We supply construction kits to schools, on contracts that are put out to tender again every year. We want a small battery-driven conveyor belt kit that carries loose items up a slope, worked from a wired two-button handset.

1. Volume is 50,000 kits a year. This is a cheap product and the lowest offer usually wins the tender, so price outweighs refinement.
2. It carries items up to 18 mm wide and 30 g in mass over at least 150 mm of belt, and lifts them at least 55 mm. Assume a friction coefficient of 0.45 between item and belt.
3. At 3 V the belt runs at 70 to 110 mm/s, up or down, only while a button is held. Pressing both buttons must do no harm.
4. The conveyor, without its handset, stands within 230 mm length, 100 mm width and 140 mm height.
5. Everything, cells included, weighs no more than 200 g.
6. Power is 3 V from AA cells (IEC R6), at no more than 0.75 W with the full load.
7. Children will hold the belt or the wheels while it runs. The drive must survive that.
8. Electrical toy safety follows IEC 62115. The cell compartment opens only with a tool, and its screw stays with the cover.
9. The structure works with our other kits, which have holes on a 5 mm grid and 2 mm tapping screws.
10. Pupils build the conveyor with one small cross-head screwdriver and no glue. The handset may arrive assembled.
11. The finished conveyor can be picked up by its high end without coming apart.

---

**How steep, and how much pull**

The slope comes first, because friction limits it. A coefficient of 0.45 lets an item rest on 24 degrees at most. I put the end wheels 170 mm apart and raise one 61.7 mm above the other. That is 21.3 degrees, which needs 0.39, so friction alone will do while the belt runs nearly straight. Wheels of 36 mm under a 2 mm belt bring the top to 125 mm, and 2 mm cleats, for a belt that sags, bring it to 127.

The load itself is small: 0.03 kg × 9.81 × sin 21.3° = 0.11 N. Friction from belt tension will matter more, so the drive has to wait for the belt.

**Where the motor goes**

Conveyors are usually driven at the high end, to keep the loaded run taut. Here that would put a 30 g gearmotor on a stand about 89 mm tall. At the low end the stand is 27 mm. The loaded run can't go slack anyway, since 0.11 N is small beside several newtons of belt tension. I drive the low wheels directly, without pulleys.

The gearmotor then sits beside the belt at the low end only, so the base becomes an L. One rectangle of 180 by 75 mm would cover 13,500 mm². Two plates of 120 by 40 and 60 by 75 mm cover 9,300 mm², almost a third less. Their holes share one 5 mm grid. A long plate of 37.5 mm would leave 32.5 mm between its outer rows, which 5 doesn't divide, and one of 122 mm would put the columns 6 mm apart over the joint. The plates butt together over two steel strips, and a third strip lies under the motor's pedestal. Moulded pips hold the plates 2.2 mm up: 0.5 mm of strip, 1.4 mm of screw head and 0.3 mm of air.

**A belt with nothing to adjust**

A sliding axle would let pupils set the tension, but it adds pieces and a setting to get wrong. I fix the centres and let the belt be its own spring. It is a closed TPE loop, moulded 444 mm round inside and stretched to 453 mm, or 2%. I estimate 4.3 N in each run when new, and 1.9 N in the longest loop after relaxing. Both are to be tested. A strip joined into a loop needs a simpler mould, but every belt then has a joint to make and a stiff spot to run over the wheels.

Slats on a 1 mm band let the belt bend. Two rows of lugs inside run in grooves in the wheels and keep it on track, with only 3 mm between belt and posts.

The two runs pull the end wheels together with 8.6 N. A beam between the axles takes this as plain compression, so the gearbox carries only weight and torque. The beam is 15 mm wide, with a 2 mm web and a rib that brings it to 5 mm. An idler 80 mm from the top axle shortens the longest free span from 170 to 90 mm. With the tired belt, sag under the load falls from 6 to 3 mm (0.27 N × span ÷ 7.6 N, four times the tension). That still tilts an item just below a wheel to 25 degrees, where friction doesn't hold it. So six of the slats carry a cleat 2 mm high. An item that slips waits for the next cleat, at most 79 mm of belt, and is pushed on.

Each station is a 2 mm steel axle with two discs pressed on. A 5.4 mm collar between their hubs sets the groove spacing and turns in the 5 mm beam. The discs are PP and the collars HDPE, because a 1.95 mm hole on a 2 mm wire stretches them 2.6% for good, and both take that without cracking.

**The drive**

At each end the collar rubs at 2.2 mm radius: 8.6 N × 0.25 × 2.2 mm = 4.7 N·mm. Two ends make 9.5 N·mm, and the load adds 0.11 N × 20 mm = 2.2 N·mm. So I need about 0.012 N·m.

A TT gearmotor of 120:1 is rated 0.025 N·m and gives 45 rpm at 3 V. At the middle of the belt's band, 18.5 mm from the axis, that is 87 mm/s. A 48:1 gearing would run the belt at over 200 mm/s.

Stalled, this motor could put about 0.2 N·m through plastic gears. I order it with a slip clutch set to 0.08 N·m. That equals 4.4 N at the rim, so a new belt may reach the clutch's limit and an old one slips first. If a low wheel is held, the clutch slips.

The low wheels overhang the gearbox. Half the belt and beam plus the whole load is about 0.5 N, 11.7 mm from the shaft's mouth. That bends the 2 mm axle to about 7 MPa. The press fits are the weaker point: 0.08 N·m at 1 mm radius is 80 N, which the axle's fit in the gearmotor's shaft takes whole and the two discs share, unless a child holds one alone, which then takes most of it. The grip of all three after the plastic has crept must be tested.

One U-shaped moulding serves twice, as pedestal below the gearbox and as clamp above it. A flat saddle between them takes the clamp's screws, which stand wider than the pedestal's top. It also sets the clamp 1 mm further along than the pedestal, which keeps to the grid while the gearmotor keeps to the low axle. The clamp's feet stop 0.15 mm short of the saddle, so the screws press its roof onto the gearbox.

At the high end two 7 mm square posts stand in screwed feet. The top axle ties them, with its head sunk in one and a collar in the other. The posts are one moulding, stood on opposite ends.

**Reversing without electronics**

A circuit board could reverse the motor, but two spring leaves do it with fewer bought parts. Each leaf holds one core of the lead and rests on a bar joined to minus. A button pushes its leaf down onto a bar joined to plus. One button runs the belt up and the other down. Released, both leaves lie on minus and short the motor, which brakes it. Pressed together, both lie on plus and the motor again sees no voltage. A button lies on its leaf and moves it 0.37 mm to contact. It has 0.6 mm of play above, so it never holds the leaf down.

The leaves and the cell spring are stainless strip, and the two contacts are brass. Two AA cells lie side by side in an 84 by 34 mm case. Shoulders in front of the plus contact let only a cell's pip reach it. The cell cover has a latch, and a screw whose relieved shank keeps it in the cover.

**Making it**

At 50,000 a year the plastic pieces are injection moulded: ABS for structure and handset, PP, HDPE and TPE as above. They need draft, and most part at a flat face. The belt needs a mandrel and four outer segments, so its slats and cleats have flanks leaning 25 degrees to draw clear. Strips, leaves, contacts and cell spring are stamped. The axles are wire cut in a header, which also forms the top one's head. Gearmotor, cells and screws are bought.

**Building and repair**

The base, feet, pedestal and saddle are screwed together first. The beam, near post, axles, discs and collars are joined into one unit and the belt is stretched on from the far side. The gearmotor is pressed onto the low axle, and the far post and a last collar close the end. This unit then drops into the feet and onto the saddle, and the clamp goes over the gearbox.

The lead takes a turn round the cross plate's rail, so a tug pulls less on the motor tabs, where its cores are twisted on. Changing a belt means unscrewing the far foot and pulling off the far post, which brings the last collar with it. I accept that for a part with no adjuster.

**Against the brief**

- Volume and price: processes suit 50,000 a year; not costed. The clutch narrows the choice of gearmotor suppliers, so its price must be obtained and the kit costed before we make an offer.
- Load path: run, lift and width are met, with 170 mm for the 150 asked, 61.7 mm for 55 and a 22 mm belt for 18 mm items. Grip is met by calculation, but only with the cleats: friction alone has about a degree to spare on a new belt, at an estimated tension, and falls short on a tired one. There, sag tilts an item just below a wheel by a further 0.27 N ÷ (2 × 1.9 N) = 0.07 rad, or 4 degrees, and 25 degrees is past the 24 that friction allows. A new belt adds only 2. An item that slips is caught by a cleat: to pass its leaning flank, the item would have to climb at 90 − 25 − 25 = 40 degrees.
- Speed: met by calculation at 87 mm/s both ways, or about 82 if the 45 rpm is an unloaded speed, both between 70 and 110. Both buttons together are harmless. Stopping relies on the shorted motor and gear friction, as there is no holding brake.
- Size: met, at 202 by 83 by 127 mm with the cleats, within 230 by 100 by 140.
- Mass: about 180 g by estimate, to be weighed.
- Power: about 0.19 A × 3 V = 0.6 W by estimate, to be tested.
- Held belt or wheels: the clutch limits the torque; to be tested, with the press fits. There is no fuse, and the stalled motor would draw about 0.8 A. Heating with the motor locked must be tested to IEC 62115; if it gets too hot, a resettable fuse goes into the handset.
- IEC 62115: tool-only opening and captive screw are met as drawn, with a 2 mm thread behind a 1.6 mm hole in the cover; its hold against a pull and the rest are to be tested.
- Grid and screws: met on plates, posts and beam, with 2 mm screws throughout the structure. All rows and columns of the plates stand 5 mm apart, also from one plate to the other.
- Building: one screwdriver and no glue; whether pupils can press the axles by hand is to be tested. The low axle is doubtful: a fit that holds 80 N against turning takes at least about as much to push on. It should get flats, with matching holes in shaft and discs, and a lighter fit. All discs are one moulding, so the other two axles then need flats too. None of this is in the model yet, and the flats' hold in the PP discs must be tested.
- Lifting by the high end: each foot must hold about 0.5 N on its press fit; to be tested.

The known weak spot is belt tension. At 1.9 N a run and a friction of 0.5, the low wheels still grip to about 2.5 N, against the 0.4 N that load and top wheel need. A belt that relaxes much further can't be tightened, only replaced.

design.py (build123d, millimetres) builds the pieces and their assembly, and ends with product, the parts list, where each made piece names the folder of its shop programs. Its other words: bodies: what moves as one, the first standing still; joins: how the copies of a body hold; joints: a tree, each at 0 in the pose drawn; stops: copies that meet at the end of a range; couples: gears, screws, belts and cables; followers: pushed along until they touch; cables: drawn only; order: each copy with the way it comes from, and how far; show: about six seconds of the product at work; in_place: wound, tied or threaded where it sits; limbs: a latch, tab or flap that bends as part of its piece; carries: the load of its use; yearly: how many are made in a year; spec: the ratings, loads, sizes and flows of such a product; turn: leaves its place by turning; lead: screwed in along its way; drives: what moves each axis; tools: tool points with their payload. Part 1 of 2:

FILE: design.py
"""Tabletop inclined belt conveyor kit with a gearmotor and a wired two-button handset."""

import math

from build123d import *


LENGTH, HEIGHT = 210, 125
DRAFT, FINE_DRAFT = 1, 0.6

# Axles and screws
AXLE_D, AXLE_CHAMFER = 2, 0.3
GRIP_D = 1.95  # holes that grip the plain wire of an axle; discs and collars are of PP and HDPE, which take this stretch without cracking
RUN_D = 2.2
LEAD_IN = 0.3
SCREW_D, PILOT_D, CLEAR_D = 2, 1.6, 2.2
HEAD_D, HEAD_H = 1.9 * SCREW_D, 0.83 * SCREW_D
# The kit's screws are flat-ended (PB 2 and KB 2) and pass right through the 2.5 walls, whose thread strips at about 200 N
PAN_D, PAN_H, KIT_PITCH = 3.5, 1.4, 0.6
STRIP_SCREW_L, FOOT_SCREW_L, BRACKET_SCREW_L, CLAMP_SCREW_L, SADDLE_SCREW_L = 3, 6, 5, 6, 6  # the pedestal's screws end above the third strip
GRID = 5

# Joining strip
STRIP_L, STRIP_W, STRIP_T = 31, 9, 0.5
STRIP_SHOULDER, STRIP_TIP_W = 11.5, 3.4
STRIP_SPAN, STRIP_PAIRS = 3 * GRID, 4 * GRID  # hole spacings

# Base plates
PLATE_T, PLATE_R, PLATE_EDGE = 2.5, 1, 0.3
BASE_Z = PAN_H + STRIP_T + 0.3  # the plates stand on moulded pips, with all screws clear of the table
PIP_D, LONG_PIP_XS, CROSS_PIP_X, CROSS_PIP_Y = 2.4, (-55, 35), 25, 34
DECK_Z = BASE_Z + PLATE_T
LONG_L, LONG_W, LONG_HOLES = 120, 40, 24
RAIL_Y = LONG_W / 2 - GRID / 2
SLOT_L, SLOT_W, SLOT_PITCH, SLOT_COUNT, BAND_W = 50, 2.6, GRID, 6, 10
FLUTE_W, FLUTE_DEPTH, FLUTE_PITCH, FLUTES = 1.6, 0.4, 2 * GRID, 5  # across the underside, to each side of the middle
LONG_END_HOLE = (LONG_HOLES - 1) * GRID / 2
CROSS_L, CROSS_W, CROSS_COLUMNS, CROSS_ROWS = 60, 75, 12, 15
CROSS_Y = (LONG_W - CROSS_W) / 2
WINDOW_L, WINDOW_X, WINDOWS = 30, -10, ((12.5, 10), (30, 5))  # each window's distance from the middle row, and its width
PORT_L, PORT_W, PORT_X, PORT_YS = 10, 6, 20, (10, 25)
JOINT_X = (LONG_END_HOLE - LONG_L / 2) / 2 + GRID / 4
LEVEL_X, LEVEL_Y = CROSS_L / 2 + GRID / 2, CROSS_Y - GRID / 2  # a third strip lies under the pedestal

# Wheel discs
DISC_D, RIM_W, RIM_BORE = 36, 4.4, 30
GROOVE_W, GROOVE_FLOOR, GROOVE_DEPTH = 2.4, 1.2, 1.6
FIELD_D, FIELD_SINK, WEB_TOP = 26.5, 0.3, 1.6
HUB_D, HUB_H, RECESS_W, RECESS_DEPTH = 6.6, 5.3, 4.2, 1
SPOKE_W, SPOKE_H, SPOKE_RADII, SPOKE_BOSS_D, SPOKE_HOLE_D = 1, 3.2, (5, 10), 3.8, 1.8
# At each station a collar lies between the two hubs: the discs are pushed home on it, and it turns in the beam
COLLAR_D, COLLAR_L, COLLAR_PLAY = 4.4, 5.4, 0.2
PAIR_W = 2 * HUB_H + COLLAR_L  # over the two discs of a station
DISC_TURNS = (43, 37, 70)  # top, middle, low

# Belt, in TPE of 85 Shore A (about 16 MPa): the loop takes 0.5 N for each mm of stretch
BELT_W, BELT_T, BAND_T, SLATS = 22, 2, 1, 46
# Stretched onto the rims it gives LENGTH and HEIGHT. The stretch is 9 (2%), four times the scatter of its shrinkage: 4.3 N a run,
# and 1.9 N in the longest loop after it has relaxed by 40%. It is drawn as moulded, its whole section this far further in
BELT_GRIP = 1.5
LOOP_R = DISC_D / 2 - BELT_GRIP
SLAT_DRAFT = 25  # the slats' flanks and the windows' ends lean, so that the mould's four segments draw clear of the bends
SLAT_L, SLAT_T, TREAD_L = 6.6, 1.6, 4.4
NOTCH_W, NOTCH_L = 2.6, 2
# In each half of the loop these slats bear a cleat; they lie on the mould's straight runs. A cleat that passes the top adds its height to HEIGHT
CLEAT_H, CLEATED = 2, (3, 11, 19)
GAP_L, MID_GAP_W, SIDE_GAP_W, SIDE_GAP_Y = 2.6, 8.4, 3, 8
LUG_Y = (PAIR_W - RIM_W) / 2
LUG_L, LUG_W, LUG_H, LUG_TIP_L, LUG_TIP_W = 6, 1.8, 1.3, 2, 0.9

# Beam
CENTRES = LENGTH - DISC_D - 2 * BELT_T
IDLER_AT = 80  # from the top axle
BEAM_W, BEAM_WEB, RIB_W, BEAM_T = 15, 2, 5, 5
RIB_HOLE_D, BLIND_DEPTH = 1.7, 3
EYE_D, EYE_BOSS_D, EYE_AT = 5, 7.4, 20

# Posts and feet
POST_W, POST_L, POST_R = 7, 95, 0.6
# The top axle ties the posts together. A post has a seat for the axle's head at one end and a seat for a collar at the other;
# the near post stands with the first one up, the far post with the second
AXLE_HEAD_D, AXLE_HEAD_H, END_PLAY, COLLAR_SEAT_W, COLLAR_SEAT_DEPTH = 2.6, 0.8, 0.2, 4.7, 5
POST_SPAN = POST_L - GRID  # between its two axle holes
HEAD_SEAT_D, HEAD_SEAT_DEPTH, NEXT_HOLE_D = 2.9, 2.5, 1.2  # the top hole of the outer face is wider than the rest, and the next one narrower
FOOT_W, FOOT_H = 10, 15.5
EAR_SPAN, EAR_L, EAR_W, EAR_T = 3 * GRID, 20, 5.6, 2.6
TAB_L, TAB_W, TAB_T = 21, 5.2, 1.2
WAIST_W, WAIST_H, FOOT_CORE_W, FOOT_CORE_L, ARCH_H = 5.8, 6.6, 3.4, 7.6, 2
TOP_X, TOP_Z = -LONG_L / 2 - LONG_END_HOLE + EAR_SPAN / 2, HEIGHT - BELT_T - DISC_D / 2
SOCKET_Z = TOP_Z + GRID / 2 - POST_L - DECK_Z
SOCKET_W, SOCKET_GRIP = POST_W - 0.08, 2.9  # a push fit; weight and load keep the post on the socket's floor

# Bought TT gearmotor, about its output axis, with the nose toward +x and the output toward +z; gears, clutch and rotor are left out
BOX_L, BOX_H, BOX_W, BOX_WALL = 39, 22.5, 18.6, 1.2
NOSE, NOSE_R, BOX_EDGE = 11, 5, 1.2
BOX_REAR = NOSE - BOX_L
NOSE_TAB_L, NOSE_TAB_T = 5, 2.5
NECK_D, NECK_W, NECK_L = 22.3, 17.4, 11
MOTOR_X = -27.3
MOUNT_X, MOUNT_SPAN, MOUNT_D = -20.6, 17.5, 3  # the TT gearmotor's mounting holes
BOSS_X, BOSS_D, BOSS_H = -11.2, 4, 2  # the TT gearmotor's locating boss, on the face with the output
CASE_SCREW_X, CASE_SCREW_SPAN, CASE_SCREW_D, CASE_SCREW_L, CASE_HEAD_SINK = -25.2, 17, 1.7, 14, 1.6
CASE_DIMPLE_X, CASE_DIMPLE_Y, CASE_DIMPLE_D = 7.6, 7.8, 1.4
HOOK_X, HOOK_L, HOOK_W, HOOK_H = -33.2, 2.6, 4.8, 0.8
OUTPUT_D, OUTPUT_FLATS, OUTPUT_L, OUTPUT_BORE_L = 5.4, 3.7, 9, 8  # the TT gearmotor's shaft
THRUST_D, THRUST_T, OUTPUT_PLAY = 7.4, 2, 0.1

# Its motor, size 130
MOTOR_D, MOTOR_W, CAN_L, CAN_WALL, END_CAP_L = 20, 15, 20, 0.6, 5
REAR_BOSS_D, REAR_BOSS_H, CAN_TAB_W, CAN_TAB_L = 10, 1.6, 4, 2
STAKE_D, STAKE_Z, STAKE_DEPTH = 5, -14, 0.3  # the dent in each flat that holds the magnets
BRUSH_BLOCK_W, BRUSH_BLOCK_L, BRUSH_BLOCK_T = 8, 3.8, 1.5
TERMINAL_SPAN, TERMINAL_W, TERMINAL_T, TERMINAL_Y, TERMINAL_Z = 13.4, 2.4, 0.3, 6.8, -22.3
TERMINAL_EYE_D, TERMINAL_TIP = 1.2, 1.5
MOTOR_REAR = MOTOR_X - CAN_L - END_CAP_L - REAR_BOSS_H

# Its strap
STRAP_T, STRAP_W, STRAP_END_W, STRAP_BAR, STRAP_EYE_L, STRAP_R = 1, 8.4, 10.6, 1.6, 5.4, 2.5

# U bracket (pedestal and clamp) and the saddle between the two
BRACKET_L, BRACKET_TOP, BRACKET_WALL, BRACKET_IN = 14, 2.5, 1.25, BOX_W + 0.2
CLAMP_GAP = 0.15  # under the clamp's feet, so that its screws draw it onto the gearbox
BRACKET_ROOM = BOX_H - CLAMP_GAP
BRACKET_H = BRACKET_ROOM + BRACKET_TOP
BRACKET_SPAN, BRACKET_FEET, BRACKET_FOOT_T = 5 * GRID, 29.6, 2.5
FLANGE_T, FLANGE_Y, FLANGE_DROP, BRACKET_EDGE = 1.4, 12.8, 1.2, 1
ARCH_W, MULLION_W, ARCH_TOP, TOP_HOLE_D, TOP_HOLE_SINK = 3.8, 1.4, 13, 3.6, 1.2
PEG_W, PEG_IN, PEG_LAND = 2.4, 0.6, 0.3  # a peg on each leg snaps into the TT gearmotor's lower mounting hole
BOSS_PLAY, BOSS_WAY_R = 0.3, 0.5  # a groove inside the clamp's far leg clears the TT gearmotor's boss; the pedestal stands the other way round
SADDLE_NEAR, SADDLE_ARMS, SADDLE_W, SADDLE_T = 19.5, 25, 10, 2.5
SADDLE_EYE_D, SADDLE_EYE_Y, SADDLE_HOLE_Y = 3, 15.2, 17.5
PEDESTAL_X, PEDESTAL_Y = CROSS_L / 2, CROSS_Y - BRACKET_SPAN / 2  # the far foot stands on the cross plate's middle row
SADDLE_X = PEDESTAL_X + 1  # the pedestal keeps to the grid, saddle and clamp to the gearmotor
SADDLE_Z = DECK_Z + BRACKET_H
CLAMP_Z = SADDLE_Z + SADDLE_T

# The three stations
LOW_Z = CLAMP_Z + BOX_H / 2
INCLINE = math.degrees(math.asin((TOP_Z - LOW_Z) / CENTRES))
# The axles' near ends, the top one's under its head. Each ends flush with what is pushed on last, and the low one bottoms in the gearmotor's shaft
TOP_AXLE_Y, MID_AXLE_Y, LOW_AXLE_Y = HEAD_SEAT_DEPTH - RAIL_Y - POST_W / 2 - END_PLAY, -PAIR_W / 2, PEDESTAL_Y + BOX_W / 2 + OUTPUT_L - OUTPUT_BORE_L
TOP_AXLE_END = RAIL_Y + POST_W / 2 - COLLAR_SEAT_DEPTH + END_PLAY + COLLAR_L
TOP_AXLE_L, MID_AXLE_L, LOW_AXLE_L = TOP_AXLE_END - TOP_AXLE_Y, PAIR_W, PAIR_W / 2 - LOW_AXLE_Y

# Handset, from its head (x = 0) to its tail
HAND_L, HAND_W, HAND_R, HAND_WALL, HAND_EDGE = 84, 34, 5, 1.5, 2
HAND_SEAM, HAND_BACK, HAND_HEAD = 4, 18.5, 23.5  # heights
STEP_X, STEP_L, COVER_X = 20, 5, 21.5
HAND_AT, HAND_TURN = (118, 22, 0), -90
BUTTON_X, BUTTON_Y, BUTTON_D, BUTTON_PROUD = 12, 7.3, 6.6, 5
BUTTON_PLAY, PLUNGER_D, PLUNGER_R = 0.6, 2.2, 0.8  # a button lies on its leaf with this play above it, so it never holds the contact open
BUTTON_GUIDE = 1.8  # a sleeve under the top keeps each button from cocking
BUTTON_FLANGE_D, BUTTON_FLANGE_T, BUTTON_FLUTES, BUTTON_WEB_T = 8.6, 1, 12, 0.9
THUMB_W, THUMB_DEPTH = 9, 0.6
SILL_Z, LATCH_WINDOW_W, LATCH_WINDOW_H = 9, 7.2, 4.6
PAD_Z, PAD_H, PAD_PROUD = 9.8, 3, 1.3  # the thumb presses the pad, and pulls the cover open by it
# The latch stands on a tongue of the cover's floor, and its pad rises to the window through a slot that the latch then fills.
# A barb on each side catches on the window's sill; they come free at about 2 N
LATCH_W, LATCH_T, LATCH_X, LATCH_TONGUE_L, LATCH_PLAY = 4.2, 1.2, 82.9, 6, 0.2
BARB, BARB_W, BARB_LAND = 0.65, 1.2, 0.4
RAMP_X, RAMP_H, RAMP_TIP_T = 80.7, 4.2, 0.6  # the ramps begin far enough in to pass the rim as the cover swings shut
RIM_LEAD, RIM_LEAD_H = 0.5, 2
CELL_D, CELL_L, CELL_X, CELL_Y, CELL_Z = 14.3, 50.3, 22, 7.7, 9.4  # IEC R6 (AA) cells
CELL_BAY_D, CRADLE_XS = 14.5, (33, 61)  # the largest R6 cell
RIB_T, HEAD_WALL_X, TAIL_WALL_X = 1.2, 19.9, 76
HAND_BOSS_D, HAND_SCREW_L, HAND_SCREW_FLOOR = 4.2, 8, 1.8
CAP_SCREW, COVER_SCREW = (11, 0, 12), (79.8, 7.5, 8)  # where the two bosses meet
CAP_SEAT = CAP_SCREW[2] - HAND_SCREW_FLOOR
# The cover's screw is captive (IEC 62115): its neck runs in a lip that is narrower than its thread, and the thread backs into a sleeve
CAPTIVE_L, CAPTIVE_THREAD_L, CAPTIVE_NECK_D, CAPTIVE_SEAT, CAPTIVE_LIP, SLEEVE_BORE = 10, 4, 1.4, 2, 1.4, 2.3
MARK_XS, MARK_L, MARK_W, MARK_H = (28.5, 65.5), 4.5, 0.9, 0.2  # plus and minus signs in the bays
GUARD_PROUD = 0.5  # two shoulders stand before the plus contact, so that only a cell's pip reaches it
TONGUE_W, TONGUE_L, TONGUE_T = 6, 1.8, 1.1
CORE_D, HANK_AT, HANK_TURN, HANK_L, HANK_W, HANK_LOOPS, HANK_PITCH = 1, (120, 52), 0, 64, 14, 4, 2.2
HITCH_X, HITCH_PITCH = 29, 4  # the lead takes a turn round the cross plate's far rail

# Switch and cell contacts
STUD_D, STUD_HOLE_D, STUD_H, STUD_LEAD, PROP_T, SPIGOT_D, PINCH = 1.4, 1.5, 1.1, 0.3, 1.1, 1, 0.03
LEAF_T, LEAF_W, LEAF_ROOT_L, LEAF_ROOT_W, LEAF_HOLE_PITCH = 0.15, 8, 3, 9.6, 3.4
LEAF_X, LEAF_Z, LEAF_FLAT, LEAF_ARM, LEAF_RISE, LEAF_BEND_R = 3.4, 16.5, 1.8, 13.4, 3, 1
LEAF_TIP_W, LEAF_TAPER_L = 4, 4  # the tip narrows, and so passes the bars' studs and seats wherever the play of its holes sets the leaf
LEAF_SCREW_D, LEAF_SCREW_L, LEAF_SEAT = 1.4, 4, 3
CONTACT_T, CONTACT_R, BAR_X, BAR_W, FINGER_X, FINGER_W = 0.4, 0.4, 17.9, 3.3, 10, 4
CONTACT_NECK_W, CONTACT_W, CONTACT_TOP, CONTACT_BOTTOM, DIMPLE_D, DIMPLE_H = 4, 6.8, 13.6, 5.4, 2.6, 0.5
POINT_D, REST_POINT_H, MAKE_POINT_H = 0.8, 0.4, 0.6  # the embossed points that the leaves touch
REST_L, REST_STUDS, MAKE_L, MAKE_STUDS, MAKE_SEAT_W = 21, 4.4, 30, 27, 3.4
CONTACT_CORNER, LEAF_FREE, SPRING_FREE = 0.4, 4, 16  # the two springs are bent so many degrees further than they sit
SPRING_T, SPRING_R, SPRING_FOLD, SPRING_FOLD_Z = 0.2, 1, 170, 3.1
SPRING_W, SPRING_TONGUE_W, SPRING_BAR_Z = 28, 10, 11  # a tongue presses with 2 N on the shortest R6 cell and 5 N on the longest
# A tongue narrows to a nose that enters the sunk minus pole of an R6 cell (IEC 60086-2); its lip is bent back, so that the cell slides out past it
SPRING_NOSE_W, SPRING_TAPER_L, SPRING_LIP, SPRING_LIP_L = 3.5, 5, 50, 1.2
TAIL_WALL_W, JAW_LAP, JAW_H, JAW_BOW, JAW_LEAD = 20.4, 1, 3, 0.15, 0.6


def sin(angle):
    return math.sin(math.radians(angle))


def cos(angle):
    return math.cos(math.radians(angle))


def tan(angle):
    return math.tan(math.radians(angle))


def on_beam(along):
    """The point of the beam's centre line that lies so far from the top axle."""
    return Vector(TOP_X + along * cos(INCLINE), 0, TOP_Z - along * sin(INCLINE))


TOP, MID, LOW = on_beam(0), on_beam(IDLER_AT), on_beam(CENTRES)
PEG_X = LOW.X + MOUNT_X - SADDLE_X
BOSS_WAY_X, BOSS_WAY_Z = LOW.X + BOSS_X - SADDLE_X, BOX_H / 2 - CLAMP_GAP
SIDES = (-1, 1)
CASE_SCREWS = [(CASE_SCREW_X, side * CASE_SCREW_SPAN / 2) for side in SIDES]
STANDING = (Align.CENTER, Align.CENTER, Align.MIN)
HANGING = (Align.CENTER, Align.CENTER, Align.MAX)
LEAF_BEND_X = LEAF_X + LEAF_FLAT + LEAF_BEND_R * tan(LEAF_RISE / 2)
REST_Z = LEAF_Z + (BAR_X + POINT_D / 2 - LEAF_BEND_X) * tan(LEAF_RISE) + REST_POINT_H + CONTACT_T  # upper faces of the two bars
MAKE_Z = LEAF_Z - LEAF_T - MAKE_POINT_H  # a pressed leaf lies on the point under its button, which then bears the finger
HEAD_CEILING, BACK_CEILING = HAND_HEAD - HAND_WALL, HAND_BACK - HAND_WALL
TAIL_INSIDE, CATCH_Z, LATCH_ROOT_X = HAND_L - HAND_WALL, SILL_Z + 0.05, LATCH_X - LATCH_T - LATCH_TONGUE_L
BUTTON_TRAVEL = round((BUTTON_X + PLUNGER_D / 2 - PLUNGER_R - LEAF_BEND_X) * tan(LEAF_RISE), 2)
BUTTON_Z = HEAD_CEILING - BUTTON_GUIDE - BUTTON_PLAY
SPRING_FOLD_X = TAIL_WALL_X - SPRING_T - SPRING_R
SPRING_TONGUE_L = (SPRING_FOLD_X - SPRING_R - SPRING_T - CELL_X - CELL_L) / sin(SPRING_FOLD)


def faces_at(part, z):
    """The level faces of a piece at that height."""
    return part.faces().filter_by(Plane.XY).filter_by_position(Axis.Z, z - 0.001, z + 0.001)


def rims_at(part, z, d):
    """The round edges of that diameter at that height."""
    level = part.edges().filter_by(GeomType.CIRCLE).filter_by_position(Axis.Z, z - 0.001, z + 0.001)
    return level.filter_by(lambda edge: abs(2 * edge.radius - d) < 0.005)


def cored_holes(spots, z, d, depth):
    """Drafted holes that open at height z and narrow over depth (negative: downward)."""
    with BuildPart() as holes:
        with Locations(*spots), Locations(Pos(0, 0, z) * Rot(0 if depth > 0 else 180, 0, 0)):
            Cone(d / 2, d / 2 - abs(depth) * tan(FINE_DRAFT), abs(depth), align=STANDING)
    return holes.solids()


# ---------------------------------------------------------------- base


def pips(spots):
    """The feet under a base plate."""
    with BuildPart() as feet:
        with BuildSketch():
            with Locations(*spots):
                Circle(PIP_D / 2)
        extrude(amount=-BASE_Z, taper=3 * DRAFT)
        fillet(faces_at(feet, -BASE_Z).edges(), PLATE_EDGE)
    return feet.solids()


def flutes():
    """The grooves across the long plate's underside."""
    with BuildPart() as grooves:
        with BuildSketch(Plane.XZ):
            with Locations(*[(side * k * FLUTE_PITCH, 0) for k in range(1, FLUTES + 1) for side in SIDES]):
                Trapezoid(FLUTE_W, FLUTE_DEPTH, 45, align=(Align.CENTER, Align.MIN))
        extrude(amount=LONG_W / 2, both=True)
    return grooves.solids()


def make_long_plate():
    with BuildPart() as plate:
        with BuildSketch():
            RectangleRounded(LONG_L, LONG_W, PLATE_R)
            with GridLocations(SLOT_L + BAND_W, SLOT_PITCH, 2, SLOT_COUNT):
                Rectangle(SLOT_L, SLOT_W, mode=Mode.SUBTRACT)
        extrude(amount=PLATE_T, taper=DRAFT)
        fillet(faces_at(plate, PLATE_T).edges(), 2 * PLATE_EDGE)
        with BuildSketch():
            with GridLocations(GRID, 2 * RAIL_Y, LONG_HOLES, 2):
                Circle(PILOT_D / 2)
            for spacing in (GRID, 2 * LONG_END_HOLE):
                with GridLocations(spacing, SLOT_PITCH, 2, SLOT_COUNT):
                    Circle(PILOT_D / 2)
        extrude(amount=PLATE_T, mode=Mode.SUBTRACT)
        add(flutes(), mode=Mode.SUBTRACT)
        add(pips([(x, side * RAIL_Y) for x in LONG_PIP_XS for side in SIDES]))
    return plate.part


def make_cross_plate():
    windows = [(WINDOW_X, side * y, WINDOW_L, width) for y, width in WINDOWS for side in SIDES]
    windows += [(PORT_X, side * y, PORT_L, PORT_W) for y in PORT_YS for side in SIDES]
    grid = [((k - (CROSS_COLUMNS - 1) / 2) * GRID, (row - (CROSS_ROWS - 1) / 2) * GRID) for k in range(CROSS_COLUMNS) for row in range(CROSS_ROWS)]
    holes = [(x, y) for x, y in grid if not any(abs(x - u) < l / 2 and abs(y - v) < w / 2 for u, v, l, w in windows)]
    with BuildPart() as plate:
        with BuildSketch():
            RectangleRounded(CROSS_L, CROSS_W, PLATE_R)
            for x, y, length, width in windows:
                with Locations((x, y)):
                    RectangleRounded(length, width, 2 * PLATE_EDGE, mode=Mode.SUBTRACT)
        extrude(amount=PLATE_T, taper=DRAFT)
        fillet(faces_at(plate, PLATE_T)[0].outer_wire().edges(), 2 * PLATE_EDGE)
        with BuildSketch():
            with Locations(*holes):
                Circle(PILOT_D / 2)
        extrude(amount=PLATE_T, mode=Mode.SUBTRACT)
        # A joining strip lies under the fourth corner, next to the long plate's pip
        add(pips([(-CROSS_PIP_X, -CROSS_PIP_Y), (CROSS_PIP_X, -CROSS_PIP_Y), (CROSS_PIP_X, CROSS_PIP_Y)]))
    return plate.part


STRIP_HALF = [(STRIP_SHOULDER, -STRIP_W / 2, 3), (STRIP_L / 2, -STRIP_TIP_W / 2, 1.5), (STRIP_L / 2, STRIP_TIP_W / 2, 1.5), (STRIP_SHOULDER, STRIP_W / 2, 3)]
STRIP_OUTLINE = STRIP_HALF + [(-x, -y, r) for x, y, r in STRIP_HALF]
STRIP_HOLES = [((k - 2.5) * GRID, 0) for k in range(6)]
STRIP_HOLES += [(u * STRIP_PAIRS / 2, v * GRID / 2) for u in SIDES for v in SIDES]


def rounded_outline(corners):
    """A sketch through corners (x, y, radius)."""
    with BuildSketch() as outline:
        Polygon(*[corner[:2] for corner in corners], align=None)
        for x, y, radius in corners:
            if radius:
                fillet(outline.vertices().sort_by_distance((x, y, 0))[0], radius)
    return outline.sketch


def make_joining_strip():
    with BuildPart() as strip:
        extrude(rounded_outline(STRIP_OUTLINE), amount=STRIP_T, dir=(0, 0, 1))
        with Locations(*STRIP_HOLES):
            Hole(CLEAR_D / 2)
    return strip.part


# ---------------------------------------------------------------- posts


def make_post_foot():
    lean = 2 * FOOT_H * tan(FINE_DRAFT)
    with BuildPart() as foot:
        # The faces over the ears draw upward, those under the tabs downward
        with BuildSketch():
            Rectangle(FOOT_W + lean, FOOT_W)
        with BuildSketch(Plane.XY.offset(FOOT_H)):
            Rectangle(FOOT_W, FOOT_W + lean)
        loft(ruled=True)
        with BuildSketch():
            with GridLocations(WAIST_W + FOOT_W, WAIST_W + FOOT_W, 2, 2):
                Rectangle(FOOT_W, FOOT_W)
        extrude(amount=WAIST_H, taper=FINE_DRAFT, mode=Mode.SUBTRACT)
        with BuildSketch():
            RectangleRounded(EAR_L, EAR_W, 1.5)
            with GridLocations(EAR_SPAN, 0, 2, 1):
                Circle(CLEAR_D / 2, mode=Mode.SUBTRACT)
        extrude(amount=EAR_T)
        with BuildSketch(Plane.XY.offset(FOOT_H - TAB_T)):
            RectangleRounded(TAB_W, TAB_L, 0.5)
        extrude(amount=TAB_T)
        with Locations((0, 0, FOOT_H)), GridLocations(0, EAR_SPAN, 1, 2):
            Hole(PILOT_D / 2, LEAD_IN)
        with BuildSketch():
            Rectangle(FOOT_CORE_W, FOOT_CORE_L)
        extrude(amount=WAIST_H, taper=DRAFT, mode=Mode.SUBTRACT)
        Box(FOOT_CORE_W + 0.2, 2 * FOOT_W, ARCH_H, align=STANDING, mode=Mode.SUBTRACT)
        # The socket: a straight seat that grips, a drafted guide and a lead-in
        for z, opening in ((SOCKET_Z, 0), (SOCKET_Z + SOCKET_GRIP, 0), (FOOT_H - LEAD_IN, 0.1), (FOOT_H, 0.1 + 2 * LEAD_IN)):
            with BuildSketch(Plane.XY.offset(z)):
                Rectangle(SOCKET_W + opening, SOCKET_W + opening)
        loft(ruled=True, mode=Mode.SUBTRACT)
    return foot.part


def collar_seat():
    """The pocket in a post's outer face, open to its end."""
    with BuildPart() as seat:
        with BuildSketch(Plane.XY.offset(POST_W / 2)):
            with Locations((POST_SPAN + GRID / 2, 0)):
                SlotCenterToCenter(GRID, COLLAR_SEAT_W)
        extrude(amount=-COLLAR_SEAT_DEPTH, taper=FINE_DRAFT)
    return seat.part


def make_post():
    """About the hole for the axle's head, the length along +x, the outer face toward +z."""
    count = POST_SPAN // GRID
    with BuildPart() as post:
        with BuildSketch():
            with Locations((POST_SPAN / 2, 0)):
                RectangleRounded(POST_L, POST_W, POST_R + 0.2)
        extrude(amount=POST_W / 2, both=True, taper=FINE_DRAFT)
        fillet(faces_at(post, POST_W / 2).edges() + faces_at(post, -POST_W / 2).edges(), POST_R)
        for side in SIDES:
            add(cored_holes([(k * GRID, 0) for k in range(1, count)], side * POST_W / 2, RIB_HOLE_D, -side * POST_W / 2), mode=Mode.SUBTRACT)
        add(cored_holes([((k + 0.5) * GRID, 0) for k in range(1, count - 1)], POST_W / 2, RIB_HOLE_D, -BLIND_DEPTH), mode=Mode.SUBTRACT)
        add(cored_holes([(GRID / 2, 0)], POST_W / 2, NEXT_HOLE_D, -BLIND_DEPTH), mode=Mode.SUBTRACT)
        with Locations((0, 0, POST_W / 2)):
            CounterBoreHole(RUN_D / 2, HEAD_SEAT_D / 2, HEAD_SEAT_DEPTH)
        with Locations((POST_SPAN, 0)):
            Hole(RUN_D / 2)
        add(collar_seat(), mode=Mode.SUBTRACT)
        chamfer(rims_at(post, -POST_W / 2, RUN_D), LEAD_IN)
    return post.part


# ---------------------------------------------------------------- belt unit


def make_beam():
    """About its top axle hole, the flat back on z = 0."""
    stations, eyes = (0, IDLER_AT, CENTRES), (EYE_AT, CENTRES - EYE_AT)
    places = [k * GRID / 2 for k in range(2 * CENTRES // GRID + 1)]
    places = [x for x in places if all(abs(x - other) > GRID / 2 for other in stations + eyes)]
    bore = COLLAR_D + COLLAR_PLAY
    with BuildPart() as beam:
        with BuildSketch():
            with Locations((CENTRES / 2, 0)):
                RectangleRounded(CENTRES + 2 * GRID, BEAM_W, PLATE_R)
        extrude(amount=BEAM_WEB, taper=DRAFT)
        with BuildSketch(Plane.XY.offset(BEAM_WEB)):
            with Locations((CENTRES / 2, 0)):
                Rectangle(CENTRES, RIB_W)
        extrude(amount=BEAM_T - BEAM_WEB, taper=DRAFT)
        with BuildSketch(Plane.XY.offset(BEAM_WEB)):
            with Locations(*[(x, 0) for x in eyes + stations]):
                Circle(EYE_BOSS_D / 2)
        extrude(amount=BEAM_T - BEAM_WEB, taper=DRAFT)
        with Locations((CENTRES / 2, 0)), GridLocations(GRID, 2 * GRID, CENTRES // GRID + 1, 2):
            Hole(PILOT_D / 2)
        add(cored_holes([(x, 0) for x in places if x % GRID == 0], BEAM_T, RIB_HOLE_D, -BEAM_T), mode=Mode.SUBTRACT)
        add(cored_holes([(x, 0) for x in places if x % GRID], BEAM_T, RIB_HOLE_D, -BLIND_DEPTH), mode=Mode.SUBTRACT)
        add(cored_holes([(x, 0) for x in eyes], BEAM_T, EYE_D, -BEAM_T), mode=Mode.SUBTRACT)
        add(cored_holes([(x, 0) for x in stations], BEAM_T, bore, -BEAM_T), mode=Mode.SUBTRACT)
        chamfer(rims_at(beam, BEAM_T, bore), LEAD_IN)
    return beam.part


def make_wheel_disc():
    """The outer face on z = 0."""
    rim, floor, flange = DISC_D / 2, DISC_D / 2 - GROOVE_DEPTH, (RIM_W - GROOVE_W) / 2
    with BuildPart() as disc:
        with BuildSketch(Plane.XZ):
            Polygon((0, FIELD_SINK), (FIELD_D / 2 - FIELD_SINK, FIELD_SINK), (FIELD_D / 2, 0), (rim, 0), (rim, flange),
                    (floor, (RIM_W - GROOVE_FLOOR) / 2), (floor, (RIM_W + GROOVE_FLOOR) / 2), (rim, RIM_W - flange), (rim, RIM_W),
                    (RIM_BORE / 2, RIM_W), (RIM_BORE / 2 - 0.1, WEB_TOP), (0, WEB_TOP), align=None)
        revolve(axis=Axis.Z)
        # The inner face with its hub, ribs and bosses
        with BuildSketch(Plane.XY.offset(WEB_TOP)):
            Rectangle(RIM_BORE + 1, SPOKE_W)
            Rectangle(SPOKE_W, RIM_BORE + 1)
        extrude(amount=SPOKE_H - WEB_TOP, taper=DRAFT)
        with BuildSketch(Plane.XY.offset(WEB_TOP)):
            RectangleRounded(HUB_D + 0.4, HUB_D + 0.4, 1)
        extrude(amount=RECESS_DEPTH, taper=DRAFT)
        with BuildSketch(Plane.XY.offset(WEB_TOP)):
            Circle(HUB_D / 2)
        extrude(amount=HUB_H - WEB_TOP, taper=DRAFT)
        with BuildSketch(Plane.XY.offset(WEB_TOP)):
            for radius in SPOKE_RADII:
                with PolarLocations(radius, 4):
                    Circle(SPOKE_BOSS_D / 2)
        extrude(amount=RIM_W - WEB_TOP, taper=DRAFT)
        for radius in SPOKE_RADII:
            add(cored_holes(PolarLocations(radius, 4).locations, RIM_W, SPOKE_HOLE_D, -RIM_W), mode=Mode.SUBTRACT)
        with BuildSketch():
            RectangleRounded(RECESS_W, RECESS_W, 0.4)
        extrude(amount=RECESS_DEPTH, taper=DRAFT, mode=Mode.SUBTRACT)
        Hole(GRIP_D / 2)
        chamfer(rims_at(disc, HUB_H, GRIP_D) + rims_at(disc, RECESS_DEPTH, GRIP_D), LEAD_IN)
    return disc.part


def belt_places(shift):
    """A place for each slat (shift 0) or gap (0.5) on the belt's inner face: x along the belt, y across it, z outward. A gap lies on the crown of each bend."""
    bend = math.pi * (LOOP_R + BAND_T / 2)
    half, places = CENTRES + bend, []
    for k in range(SLATS):
        run, along = divmod((CENTRES + bend / 2 + (k + shift + 0.5) * 2 * half / SLATS) % (2 * half), half)
        turn = 180 * max(along - CENTRES, 0) / bend
        place = Pos(min(along, CENTRES) - CENTRES / 2, 0) * Rot(0, 0, -turn) * Pos(0, LOOP_R) * Rot(-90, 0, 0)
        places.append(Pos(CENTRES / 2, 0) * Rot(0, 0, 180 * run) * place)
    return places


def belt_slat(crest):
    """One slat with its tread and its two guide lugs. A plain tread is notched; a higher one is a cleat."""
    with BuildPart() as slat:
        for bottom, top, length, width in ((BAND_T / 2, SLAT_T, SLAT_L, BELT_W), (SLAT_T, crest, TREAD_L, BELT_W - 1)):
            with BuildSketch(Plane.XZ):
                with Locations((0, bottom)):
                    Trapezoid(length, top - bottom, 90 - SLAT_DRAFT, align=(Align.CENTER, Align.MIN))
            extrude(amount=width / 2, both=True)
        if crest == BELT_T:
            with Locations((TREAD_L / 2, 0, SLAT_T)), GridLocations(0, 2 * LUG_Y, 1, 2):
                Box(2 * NOTCH_L, NOTCH_W, BELT_T, align=STANDING, mode=Mode.SUBTRACT)
        for side in SIDES:
            with BuildSketch(Plane.XY.offset(BAND_T / 2)):
                with Locations((0, side * LUG_Y)):
                    Rectangle(LUG_L, LUG_W)
            with BuildSketch(Plane.XY.offset(-LUG_H)):
                with Locations((0, side * LUG_Y)):
                    Rectangle(LUG_TIP_L, LUG_TIP_W)
            loft(ruled=True)
    return slat.part


def belt_windows():
    """The three windows between two slats."""
    flare = BAND_T * tan(SLAT_DRAFT)
    with BuildPart() as windows:
        for y, width in ((0, MID_GAP_W), (-SIDE_GAP_Y, SIDE_GAP_W), (SIDE_GAP_Y, SIDE_GAP_W)):
            with BuildSketch(Plane.XZ.offset(y)):
                Polygon((flare - GAP_L / 2, -BAND_T), (GAP_L / 2 - flare, -BAND_T), (GAP_L / 2 + 2 * flare, 2 * BAND_T), (-GAP_L / 2 - 2 * flare, 2 * BAND_T), align=None)
            extrude(amount=width / 2, both=True)
    return windows.solids()


def make_belt():
    """About the top axle, the beam along +x."""
    with BuildPart() as belt:
        with BuildSketch():
            with Locations((CENTRES / 2, 0)):
                SlotCenterToCenter(CENTRES, 2 * (LOOP_R + BAND_T))
                SlotCenterToCenter(CENTRES, 2 * LOOP_R, mode=Mode.SUBTRACT)
        extrude(amount=BELT_W / 2, both=True)
        windows = belt_windows()
        with Locations(*belt_places(0.5)):
            add(windows, mode=Mode.SUBTRACT)
        places = belt_places(0)
        for crest, cleated in ((BELT_T, False), (BELT_T + CLEAT_H, True)):
            slat = belt_slat(crest)
            with Locations(*[place for k, place in enumerate(places) if (k % (SLATS // 2) in CLEATED) == cleated]):
                add(slat)
    return belt.part


def wire_pin(length):
    with BuildPart() as pin:
        Cylinder(AXLE_D / 2, length, align=STANDING)
        chamfer(pin.edges().filter_by(GeomType.CIRCLE), AXLE_CHAMFER)
    return pin.part


def make_top_axle():
    """The underside of its head on z = 0."""
    with BuildPart() as axle:
        Cylinder(AXLE_D / 2, TOP_AXLE_L, align=STANDING)
        chamfer(rims_at(axle, TOP_AXLE_L, AXLE_D), AXLE_CHAMFER)
        Cylinder(AXLE_HEAD_D / 2, AXLE_HEAD_H, align=HANGING)
        chamfer(rims_at(axle, -AXLE_HEAD_H, AXLE_HEAD_D), AXLE_CHAMFER)
    return axle.part


def make_middle_axle():
    return wire_pin(MID_AXLE_L)


def make_low_axle():
    return wire_pin(LOW_AXLE_L)


def make_collar():
    with BuildPart() as collar:
        with BuildSketch():
            Circle(COLLAR_D / 2)
        extrude(amount=COLLAR_L, taper=FINE_DRAFT)
        Hole(GRIP_D / 2)
        chamfer(rims_at(collar, 0, GRIP_D) + rims_at(collar, COLLAR_L, GRIP_D), LEAD_IN)
    return collar.part


# ---------------------------------------------------------------- motor mount


def bracket_room(length):
    """The opening of the U."""
    with BuildPart() as room:
        with BuildSketch(Plane.YZ):
            Trapezoid(BRACKET_IN + 2 * BRACKET_ROOM * tan(FINE_DRAFT), BRACKET_ROOM, 90 - FINE_DRAFT, align=(Align.CENTER, Align.MIN))
        extrude(amount=length / 2, both=True)
    return room.part


def bracket_arches():
    """The outline of the two arches in each leg, which clear the screw heads."""
    with BuildSketch(Plane.XZ) as arches:
        with GridLocations(ARCH_W + MULLION_W, 0, 2, 1):
            with Locations((0, BRACKET_FOOT_T)):
                Rectangle(ARCH_W, ARCH_TOP - BRACKET_FOOT_T - ARCH_W / 2, align=(Align.CENTER, Align.MIN))
            with Locations((0, ARCH_TOP - ARCH_W / 2)):
                Circle(ARCH_W / 2)
    return arches.sketch


def boss_way():
    """The groove up one leg and its foot, by which the clamp passes down over the gearmotor's boss."""
    floor = Plane((BOSS_WAY_X, BOX_W / 2 + BOSS_H + BOSS_PLAY, BOSS_WAY_Z), x_dir=(1, 0, 0), z_dir=(0, -cos(FINE_DRAFT), -sin(FINE_DRAFT)))
    with BuildPart() as way:
        with BuildSketch(floor):
            with Locations((0, -BOX_H / 2)):
                SlotCenterToCenter(BOX_H, BOSS_D + 2 * BOSS_PLAY, rotation=90)
        extrude(amount=2 * BOSS_H)
        fillet(way.faces().sort_by(Axis.Y)[-1].edges(), BOSS_WAY_R)
    return way.part


def make_u_bracket():
    with BuildPart() as bracket:
        with BuildSketch():
            Rectangle(BRACKET_L, 2 * FLANGE_Y)
        extrude(amount=BRACKET_H - FLANGE_DROP, taper=FINE_DRAFT)
        legs = BRACKET_IN + 2 * BRACKET_WALL + 2 * BRACKET_ROOM * tan(FINE_DRAFT)
        with BuildSketch(Plane.XY.offset(BRACKET_H)):
            with GridLocations(0, legs - 2 * BRACKET_H * tan(FINE_DRAFT) + BRACKET_L, 1, 2):
                Rectangle(BRACKET_L - 2 * FLANGE_T, BRACKET_L)
        extrude(amount=-BRACKET_H, taper=FINE_DRAFT, mode=Mode.SUBTRACT)
        for width, height in ((legs, BRACKET_H), (BRACKET_FEET, BRACKET_FOOT_T)):
            with BuildSketch():
                Rectangle(BRACKET_L, width)
            extrude(amount=height, taper=FINE_DRAFT)
        fillet(faces_at(bracket, BRACKET_H).edges().filter_by(Axis.X), BRACKET_EDGE)
        # Behind the groove the flange is as wide as the arch leaves room for
        with BuildSketch():
            with Locations((BRACKET_L / 2, FLANGE_Y)):
                Rectangle((BRACKET_L - MULLION_W) / 2 - ARCH_W, FLANGE_Y - BRACKET_IN / 2, align=Align.MAX)
        extrude(amount=BOSS_WAY_Z + BOSS_D / 2 + BOSS_PLAY + BRACKET_WALL, taper=FINE_DRAFT)
        add([bracket_room(2 * BRACKET_L), boss_way()], mode=Mode.SUBTRACT)
        extrude(bracket_arches(), amount=BRACKET_FEET, both=True, mode=Mode.SUBTRACT)
        tip, root = BOX_W / 2 - PEG_IN, BRACKET_IN / 2 + BRACKET_WALL / 2
        for side in SIDES:
            with BuildSketch(Plane.YZ.offset(PEG_X)):
                Polygon((side * root, BRACKET_FOOT_T), (side * tip, BRACKET_FOOT_T), (side * tip, BRACKET_FOOT_T - PEG_LAND),
                        (side * root, BRACKET_FOOT_T - PEG_LAND - root + tip), align=None)
            extrude(amount=PEG_W / 2, both=True)
        with Locations((0, 0, BRACKET_FOOT_T)), GridLocations(GRID, BRACKET_SPAN, 2, 2):
            Hole(CLEAR_D / 2, BRACKET_FOOT_T)
        with Locations((0, 0, BRACKET_H)):
            with GridLocations(GRID, GRID, 2, 4):
                CounterBoreHole(PILOT_D / 2, TOP_HOLE_D / 2, TOP_HOLE_SINK, BRACKET_TOP)
            with GridLocations(GRID, GRID, 3, 3):
                Hole(PILOT_D / 2, BRACKET_TOP)
    return bracket.part


def make_saddle():
    with BuildPart() as saddle:
        with BuildSketch() as outline:
            with Locations((0, -SADDLE_NEAR)):  # the far arm ends with the clamp, clear of the belt
                Rectangle(SADDLE_W, SADDLE_NEAR + BRACKET_FEET / 2, align=(Align.CENTER, Align.MIN))
            Rectangle(SADDLE_ARMS, SADDLE_W)
            fillet(outline.vertices(), PLATE_R)
        extrude(amount=SADDLE_T, taper=DRAFT)
        with Locations((0, -SADDLE_HOLE_Y), (0, -BRACKET_SPAN / 2), (0, BRACKET_SPAN / 2)), GridLocations(GRID, 0, 2, 1):
            Hole(PILOT_D / 2)
        with Locations((0, -SADDLE_EYE_Y)):
            Hole(SADDLE_EYE_D / 2)
        with GridLocations(SADDLE_ARMS - GRID, GRID, 2, 2):
            Hole(PILOT_D / 2)
        with Locations((PEDESTAL_X - SADDLE_X, 0, SADDLE_T)), GridLocations(0, 2 * GRID, 1, 2):
            CounterSinkHole(CLEAR_D / 2, SCREW_D, counter_sink_angle=90)
    return saddle.part


# ---------------------------------------------------------------- bought gearmotor


def flatted_round(diameter, flats, rear, front):
    """A motor-shaped half bar on z = 0, its ends drafted."""
    with BuildPart() as bar:
        with BuildSketch():
            with Locations(((rear + front) / 2, 0)):
                Rectangle(front - rear, 2 * diameter)
        extrude(amount=flats / 2, taper=FINE_DRAFT)
        Cylinder(diameter / 2, 4 * BOX_L, rotation=(0, 90, 0), mode=Mode.INTERSECT)
    return bar.part


def gearbox_shell():
    """What case and lid have in common, the seam on z = 0."""
    with BuildPart() as shell:
        with BuildSketch() as plan:
            with Locations((BOX_REAR, 0)):
                Rectangle(BOX_L, BOX_H, align=(Align.MIN, Align.CENTER))
            fillet(plan.vertices().group_by(Axis.X)[-1], NOSE_R)
        extrude(amount=BOX_W / 2, taper=FINE_DRAFT)
        fillet(faces_at(shell, BOX_W / 2).edges().sort_by(Axis.X)[1:], BOX_EDGE)
        add(flatted_round(NECK_D, NECK_W, BOX_REAR - NECK_L, BOX_REAR + 1))
        add(flatted_round(MOTOR_D + 0.2, MOTOR_W + 0.2, BOX_REAR - NECK_L - 2, MOTOR_X + 0.05), mode=Mode.SUBTRACT)
        Cylinder(OUTPUT_D / 2 + OUTPUT_PLAY / 2, BOX_W / 2 - BOX_WALL, align=STANDING, mode=Mode.SUBTRACT)
        with BuildSketch(Plane.XZ):
            Polygon((HOOK_X - HOOK_L, NECK_W / 2), (HOOK_X, NECK_W / 2), (HOOK_X, NECK_W / 2 + HOOK_H), (HOOK_X - HOOK_L / 2, NECK_W / 2 + HOOK_H), align=None)
        extrude(amount=HOOK_W / 2, both=True)
        with BuildSketch(Plane.XY.offset(BOX_W / 2)):
            with Locations((MOUNT_X, 0)), GridLocations(0, MOUNT_SPAN, 1, 2):
                Circle(MOUNT_D / 2 + 0.05)
        extrude(amount=-BOX_W / 2, taper=FINE_DRAFT, mode=Mode.SUBTRACT)
    return shell.part


def make_gear_case():
    """The near shell, with the nose tab."""
    with BuildPart() as case:
        add(gearbox_shell())
        with BuildSketch():
            with Locations((NOSE - 0.5, 0)):
                Rectangle(NOSE_TAB_L + 0.5, NOSE_TAB_L, align=(Align.MIN, Align.CENTER))
            with Locations((NOSE + NOSE_TAB_L / 2, 0)):
                Circle(CLEAR_D / 2, mode=Mode.SUBTRACT)
        extrude(amount=NOSE_TAB_T)
        with Locations((CASE_DIMPLE_X, 0, BOX_W / 2)), GridLocations(0, 2 * CASE_DIMPLE_Y, 1, 2):
            Hole(CASE_DIMPLE_D / 2, LEAD_IN)
        add(cored_holes(CASE_SCREWS, 0, 0.82 * CASE_SCREW_D, BOX_W / 2), mode=Mode.SUBTRACT)
        add(cored_holes(CASE_SCREWS, BOX_W / 2, 1.5 * CASE_SCREW_D, -CASE_HEAD_SINK), mode=Mode.SUBTRACT)
    return case.part


def make_gear_lid():
    """The far shell, which bears the output shaft and has the locating boss."""
    with BuildPart() as lid:
        add(gearbox_shell())
        with Locations((BOSS_X, 0, BOX_W / 2)):
            Cylinder(BOSS_D / 2, BOSS_H, align=STANDING)
        fillet(rims_at(lid, BOX_W / 2 + BOSS_H, BOSS_D), LEAD_IN)
        Hole(OUTPUT_D / 2 + OUTPUT_PLAY / 2)
        with Locations((0, 0, BOX_W / 2 - BOX_WALL)):
            Cylinder(THRUST_D / 2 + OUTPUT_PLAY, THRUST_T + 2 * OUTPUT_PLAY, align=HANGING, mode=Mode.SUBTRACT)
        add(cored_holes(CASE_SCREWS, BOX_W / 2, CASE_SCREW_D + 0.35, -BOX_W / 2), mode=Mode.SUBTRACT)
        add(cored_holes(CASE_SCREWS, BOX_W / 2, 2 * CASE_SCREW_D + 0.1, -CASE_HEAD_SINK), mode=Mode.SUBTRACT)
    return lid.part


def make_output_shaft():
    """It turns in both shells, and the low axle is pressed into its bore."""
    floor, end = BOX_W / 2 - BOX_WALL - OUTPUT_PLAY, BOX_W / 2 + OUTPUT_L
    with BuildPart() as shaft:
        with Locations((0, 0, end)):
            Cylinder(OUTPUT_D / 2, end + floor, align=HANGING)
            with GridLocations(0, OUTPUT_FLATS + OUTPUT_D, 1, 2):
                Box(OUTPUT_D, OUTPUT_D, OUTPUT_BORE_L, align=HANGING, mode=Mode.SUBTRACT)
            Hole(GRIP_D / 2, OUTPUT_BORE_L)
        with Locations((0, 0, floor)):
            Cylinder(THRUST_D / 2, THRUST_T, align=HANGING)
        chamfer(rims_at(shaft, end, GRIP_D), LEAD_IN)
    return shaft.part


def strap_form(grow):
    """The room inside the strap (grow 0), or its outside."""
    rear, neck, end = MOTOR_REAR - grow, BOX_REAR - NECK_L - 0.5, HOOK_X + STRAP_BAR
    half = [(rear, MOTOR_W / 2 + 0.2 + grow, STRAP_R + grow), (neck, NECK_W / 2 + grow, 0), (end, NECK_W / 2 + 0.1 + grow, 0)]
    with BuildPart() as form:
        extrude(Plane.XZ * rounded_outline(half + [(x, -z, r) for x, z, r in half[::-1]]), amount=STRAP_END_W, both=True)
    return form.part


def make_motor_strap():
    shoulder = BOX_REAR - NECK_L - 3
    half = [(MOTOR_REAR - STRAP_T - 1, STRAP_W / 2, 0), (shoulder - 1.5, STRAP_W / 2 + 0.2, 0), (shoulder, STRAP_END_W / 2 - 0.15, 0), (HOOK_X + STRAP_BAR, STRAP_END_W / 2, STRAP_BAR)]
    with BuildPart() as strap:
        add(strap_form(STRAP_T))
        add(strap_form(0), mode=Mode.SUBTRACT)
        extrude(rounded_outline(half + [(x, -y, r) for x, y, r in half[::-1]]), amount=NECK_W, both=True, mode=Mode.INTERSECT)
        with Locations((HOOK_X - STRAP_EYE_L / 2, 0)):
            Box(STRAP_EYE_L, HOOK_W + 0.8, 2 * NECK_W, mode=Mode.SUBTRACT)
    return strap.part


def motor_section(z):
    with BuildSketch(Plane.XY.offset(z)) as section:
        Circle(MOTOR_D / 2)
        Rectangle(2 * MOTOR_D, MOTOR_W, mode=Mode.INTERSECT)
    return section.sketch


def end_cap_keys():
    """The end cap's two keys, which lie in notches of the can."""
    with BuildSketch(Plane.XY.offset(-CAN_L)) as keys:
        Circle(MOTOR_D / 2)
        Circle(MOTOR_D / 2 - CAN_WALL, mode=Mode.SUBTRACT)
        Rectangle(2 * MOTOR_D, CAN_TAB_W, mode=Mode.INTERSECT)
    return keys.sketch


def make_motor_can():
    """The front face on z = 0."""
    with BuildPart() as can:
        extrude(motor_section(0), amount=-CAN_L)
        fillet(faces_at(can, 0).edges(), CAN_WALL)
        extrude(end_cap_keys(), amount=CAN_TAB_L, mode=Mode.SUBTRACT)
        for side in SIDES:
            with BuildSketch(Plane.XZ.offset(side * MOTOR_W / 2)):
                with Locations((0, STAKE_Z)):
                    Circle(STAKE_D / 2)
            extrude(amount=STAKE_DEPTH, both=True, mode=Mode.SUBTRACT)
    return can.part


def make_brush_holder():
    with BuildPart() as holder:
        with Locations((0, MOTOR_W / 2, -CAN_L)):
            Box(BRUSH_BLOCK_W, BRUSH_BLOCK_T, BRUSH_BLOCK_L, align=(Align.CENTER, Align.MAX, Align.MAX))
    return holder.part


def make_motor_tab():
    """About its eye, the root toward -x."""
    with BuildPart() as tab:
        with BuildSketch(Plane.XZ) as outline:
            with Locations((TERMINAL_TIP, 0)):
                Rectangle(TERMINAL_TIP + (TERMINAL_SPAN - BRUSH_BLOCK_W) / 2, TERMINAL_W, align=(Align.MAX, Align.CENTER))
            fillet(outline.vertices().group_by(Axis.X)[-1], 1)
            Circle(TERMINAL_EYE_D / 2, mode=Mode.SUBTRACT)
        extrude(amount=TERMINAL_T / 2, both=True)
    return tab.part

def make_motor_end_cap():
    rear = -CAN_L - END_CAP_L
    with BuildPart() as cap:
        extrude(motor_section(-CAN_L), amount=-END_CAP_L)
        fillet(faces_at(cap, rear).edges(), 1.2)
        extrude(end_cap_keys(), amount=CAN_TAB_L)
        with Locations((0, MOTOR_W / 2, -CAN_L)):
            Box(MOTOR_D, 2 * BRUSH_BLOCK_T, BRUSH_BLOCK_L, align=HANGING, mode=Mode.SUBTRACT)
        with Locations((0, 0, rear)):
            Cylinder(REAR_BOSS_D / 2, REAR_BOSS_H, align=HANGING)
    return cap.part


# ---------------------------------------------------------------- screws and cells


def cross_recess(d, top, depth):
    with BuildPart() as recess:
        with BuildSketch(Plane.XY.offset(top)):
            Rectangle(1.1 * d, 0.25 * d)
            Rectangle(0.25 * d, 1.1 * d)
        extrude(amount=-depth)
    return recess.part


def make_tapping_screw(d, length):
    head, height = HEAD_D / SCREW_D * d / 2, HEAD_H / SCREW_D * d
    with BuildPart() as screw:
        with BuildSketch(Plane.XZ) as profile:
            Polygon((0, -length), (0.1 * d, -length), (d / 2, 0.8 * d - length), (d / 2, 0), (head, 0), (head, height), (0, height), align=None)
            fillet(profile.vertices().sort_by_distance((head, height, 0))[0], 0.45 * height)
        revolve(axis=Axis.Z)
        add(cross_recess(d, height, height / 2), mode=Mode.SUBTRACT)
    return screw.part


def make_kit_screw(length):
    with BuildPart() as screw:
        with BuildSketch(Plane.XZ) as profile:
            Polygon((0, -length), (PILOT_D / 2, -length), (SCREW_D / 2, LEAD_IN - length), (SCREW_D / 2, 0), (PAN_D / 2, 0), (PAN_D / 2, PAN_H), (0, PAN_H), align=None)
            fillet(profile.vertices().sort_by_distance((PAN_D / 2, PAN_H, 0))[0], PAN_H / 2)
        revolve(axis=Axis.Z)
        add(cross_recess(0.8 * SCREW_D, PAN_H, 0.7 * PAN_H), mode=Mode.SUBTRACT)
    return screw.part


def make_captive_screw():
    with BuildPart() as screw:
        add(make_kit_screw(CAPTIVE_L))
        with BuildSketch():
            Circle(SCREW_D)
            Circle(CAPTIVE_NECK_D / 2, mode=Mode.SUBTRACT)
        extrude(amount=CAPTIVE_THREAD_L - CAPTIVE_L, mode=Mode.SUBTRACT)
    return screw.part


def make_countersunk_screw(length):
    with BuildPart() as screw:
        with BuildSketch(Plane.XZ):
            Polygon((0, -length), (PILOT_D / 2, -length), (SCREW_D / 2, LEAD_IN - length), (SCREW_D / 2, -SCREW_D / 2), (SCREW_D, 0), (0, 0), align=None)
        revolve(axis=Axis.Z)
        add(cross_recess(SCREW_D, 0, SCREW_D / 4), mode=Mode.SUBTRACT)
    return screw.part


def make_cell():
    with BuildPart() as cell:
        Cylinder(CELL_D / 2, CELL_L - 1.2, align=STANDING)
        fillet(cell.edges().filter_by(GeomType.CIRCLE), 0.5)
        Cylinder(2.55, CELL_L, align=STANDING)
    return cell.part


# ---------------------------------------------------------------- handset


def handset_plan(inset):
    with BuildSketch(Plane.XY.offset(HAND_SEAM)) as plan:
        with Locations((HAND_L / 2, 0)):
            RectangleRounded(HAND_L - 2 * inset, HAND_W - 2 * inset, HAND_R - inset)
    return plan.sketch


def handset_form(inset):
    """The body's outside (inset 0), or the room in it."""
    head, back, slope = HAND_HEAD - inset, HAND_BACK - inset, STEP_X - inset * tan(22.5)
    above = [(-1, head, 0), (slope, head, 3 - inset), (slope + STEP_L, back, 1 + inset), (HAND_L + 1, back, 0), (HAND_L + 1, 2 * HAND_HEAD, 0), (-1, 2 * HAND_HEAD, 0)]
    with BuildPart() as form:
        extrude(handset_plan(inset), amount=HAND_HEAD, taper=DRAFT)
        extrude(Plane.XZ * rounded_outline(above), amount=HAND_W, both=True, mode=Mode.SUBTRACT)
        fillet(faces_at(form, back).edges().sort_by(Axis.X)[-1], HAND_EDGE - inset)
    return form.part


def stud_places():
    """The studs that locate the leaves and the two bars."""
    places = [(LEAF_X, side * (BUTTON_Y + LEAF_HOLE_PITCH), LEAF_Z) for side in SIDES]
    return places + [(BAR_X, side * span / 2, z) for span, z in ((REST_STUDS, REST_Z), (MAKE_STUDS, MAKE_Z)) for side in SIDES]
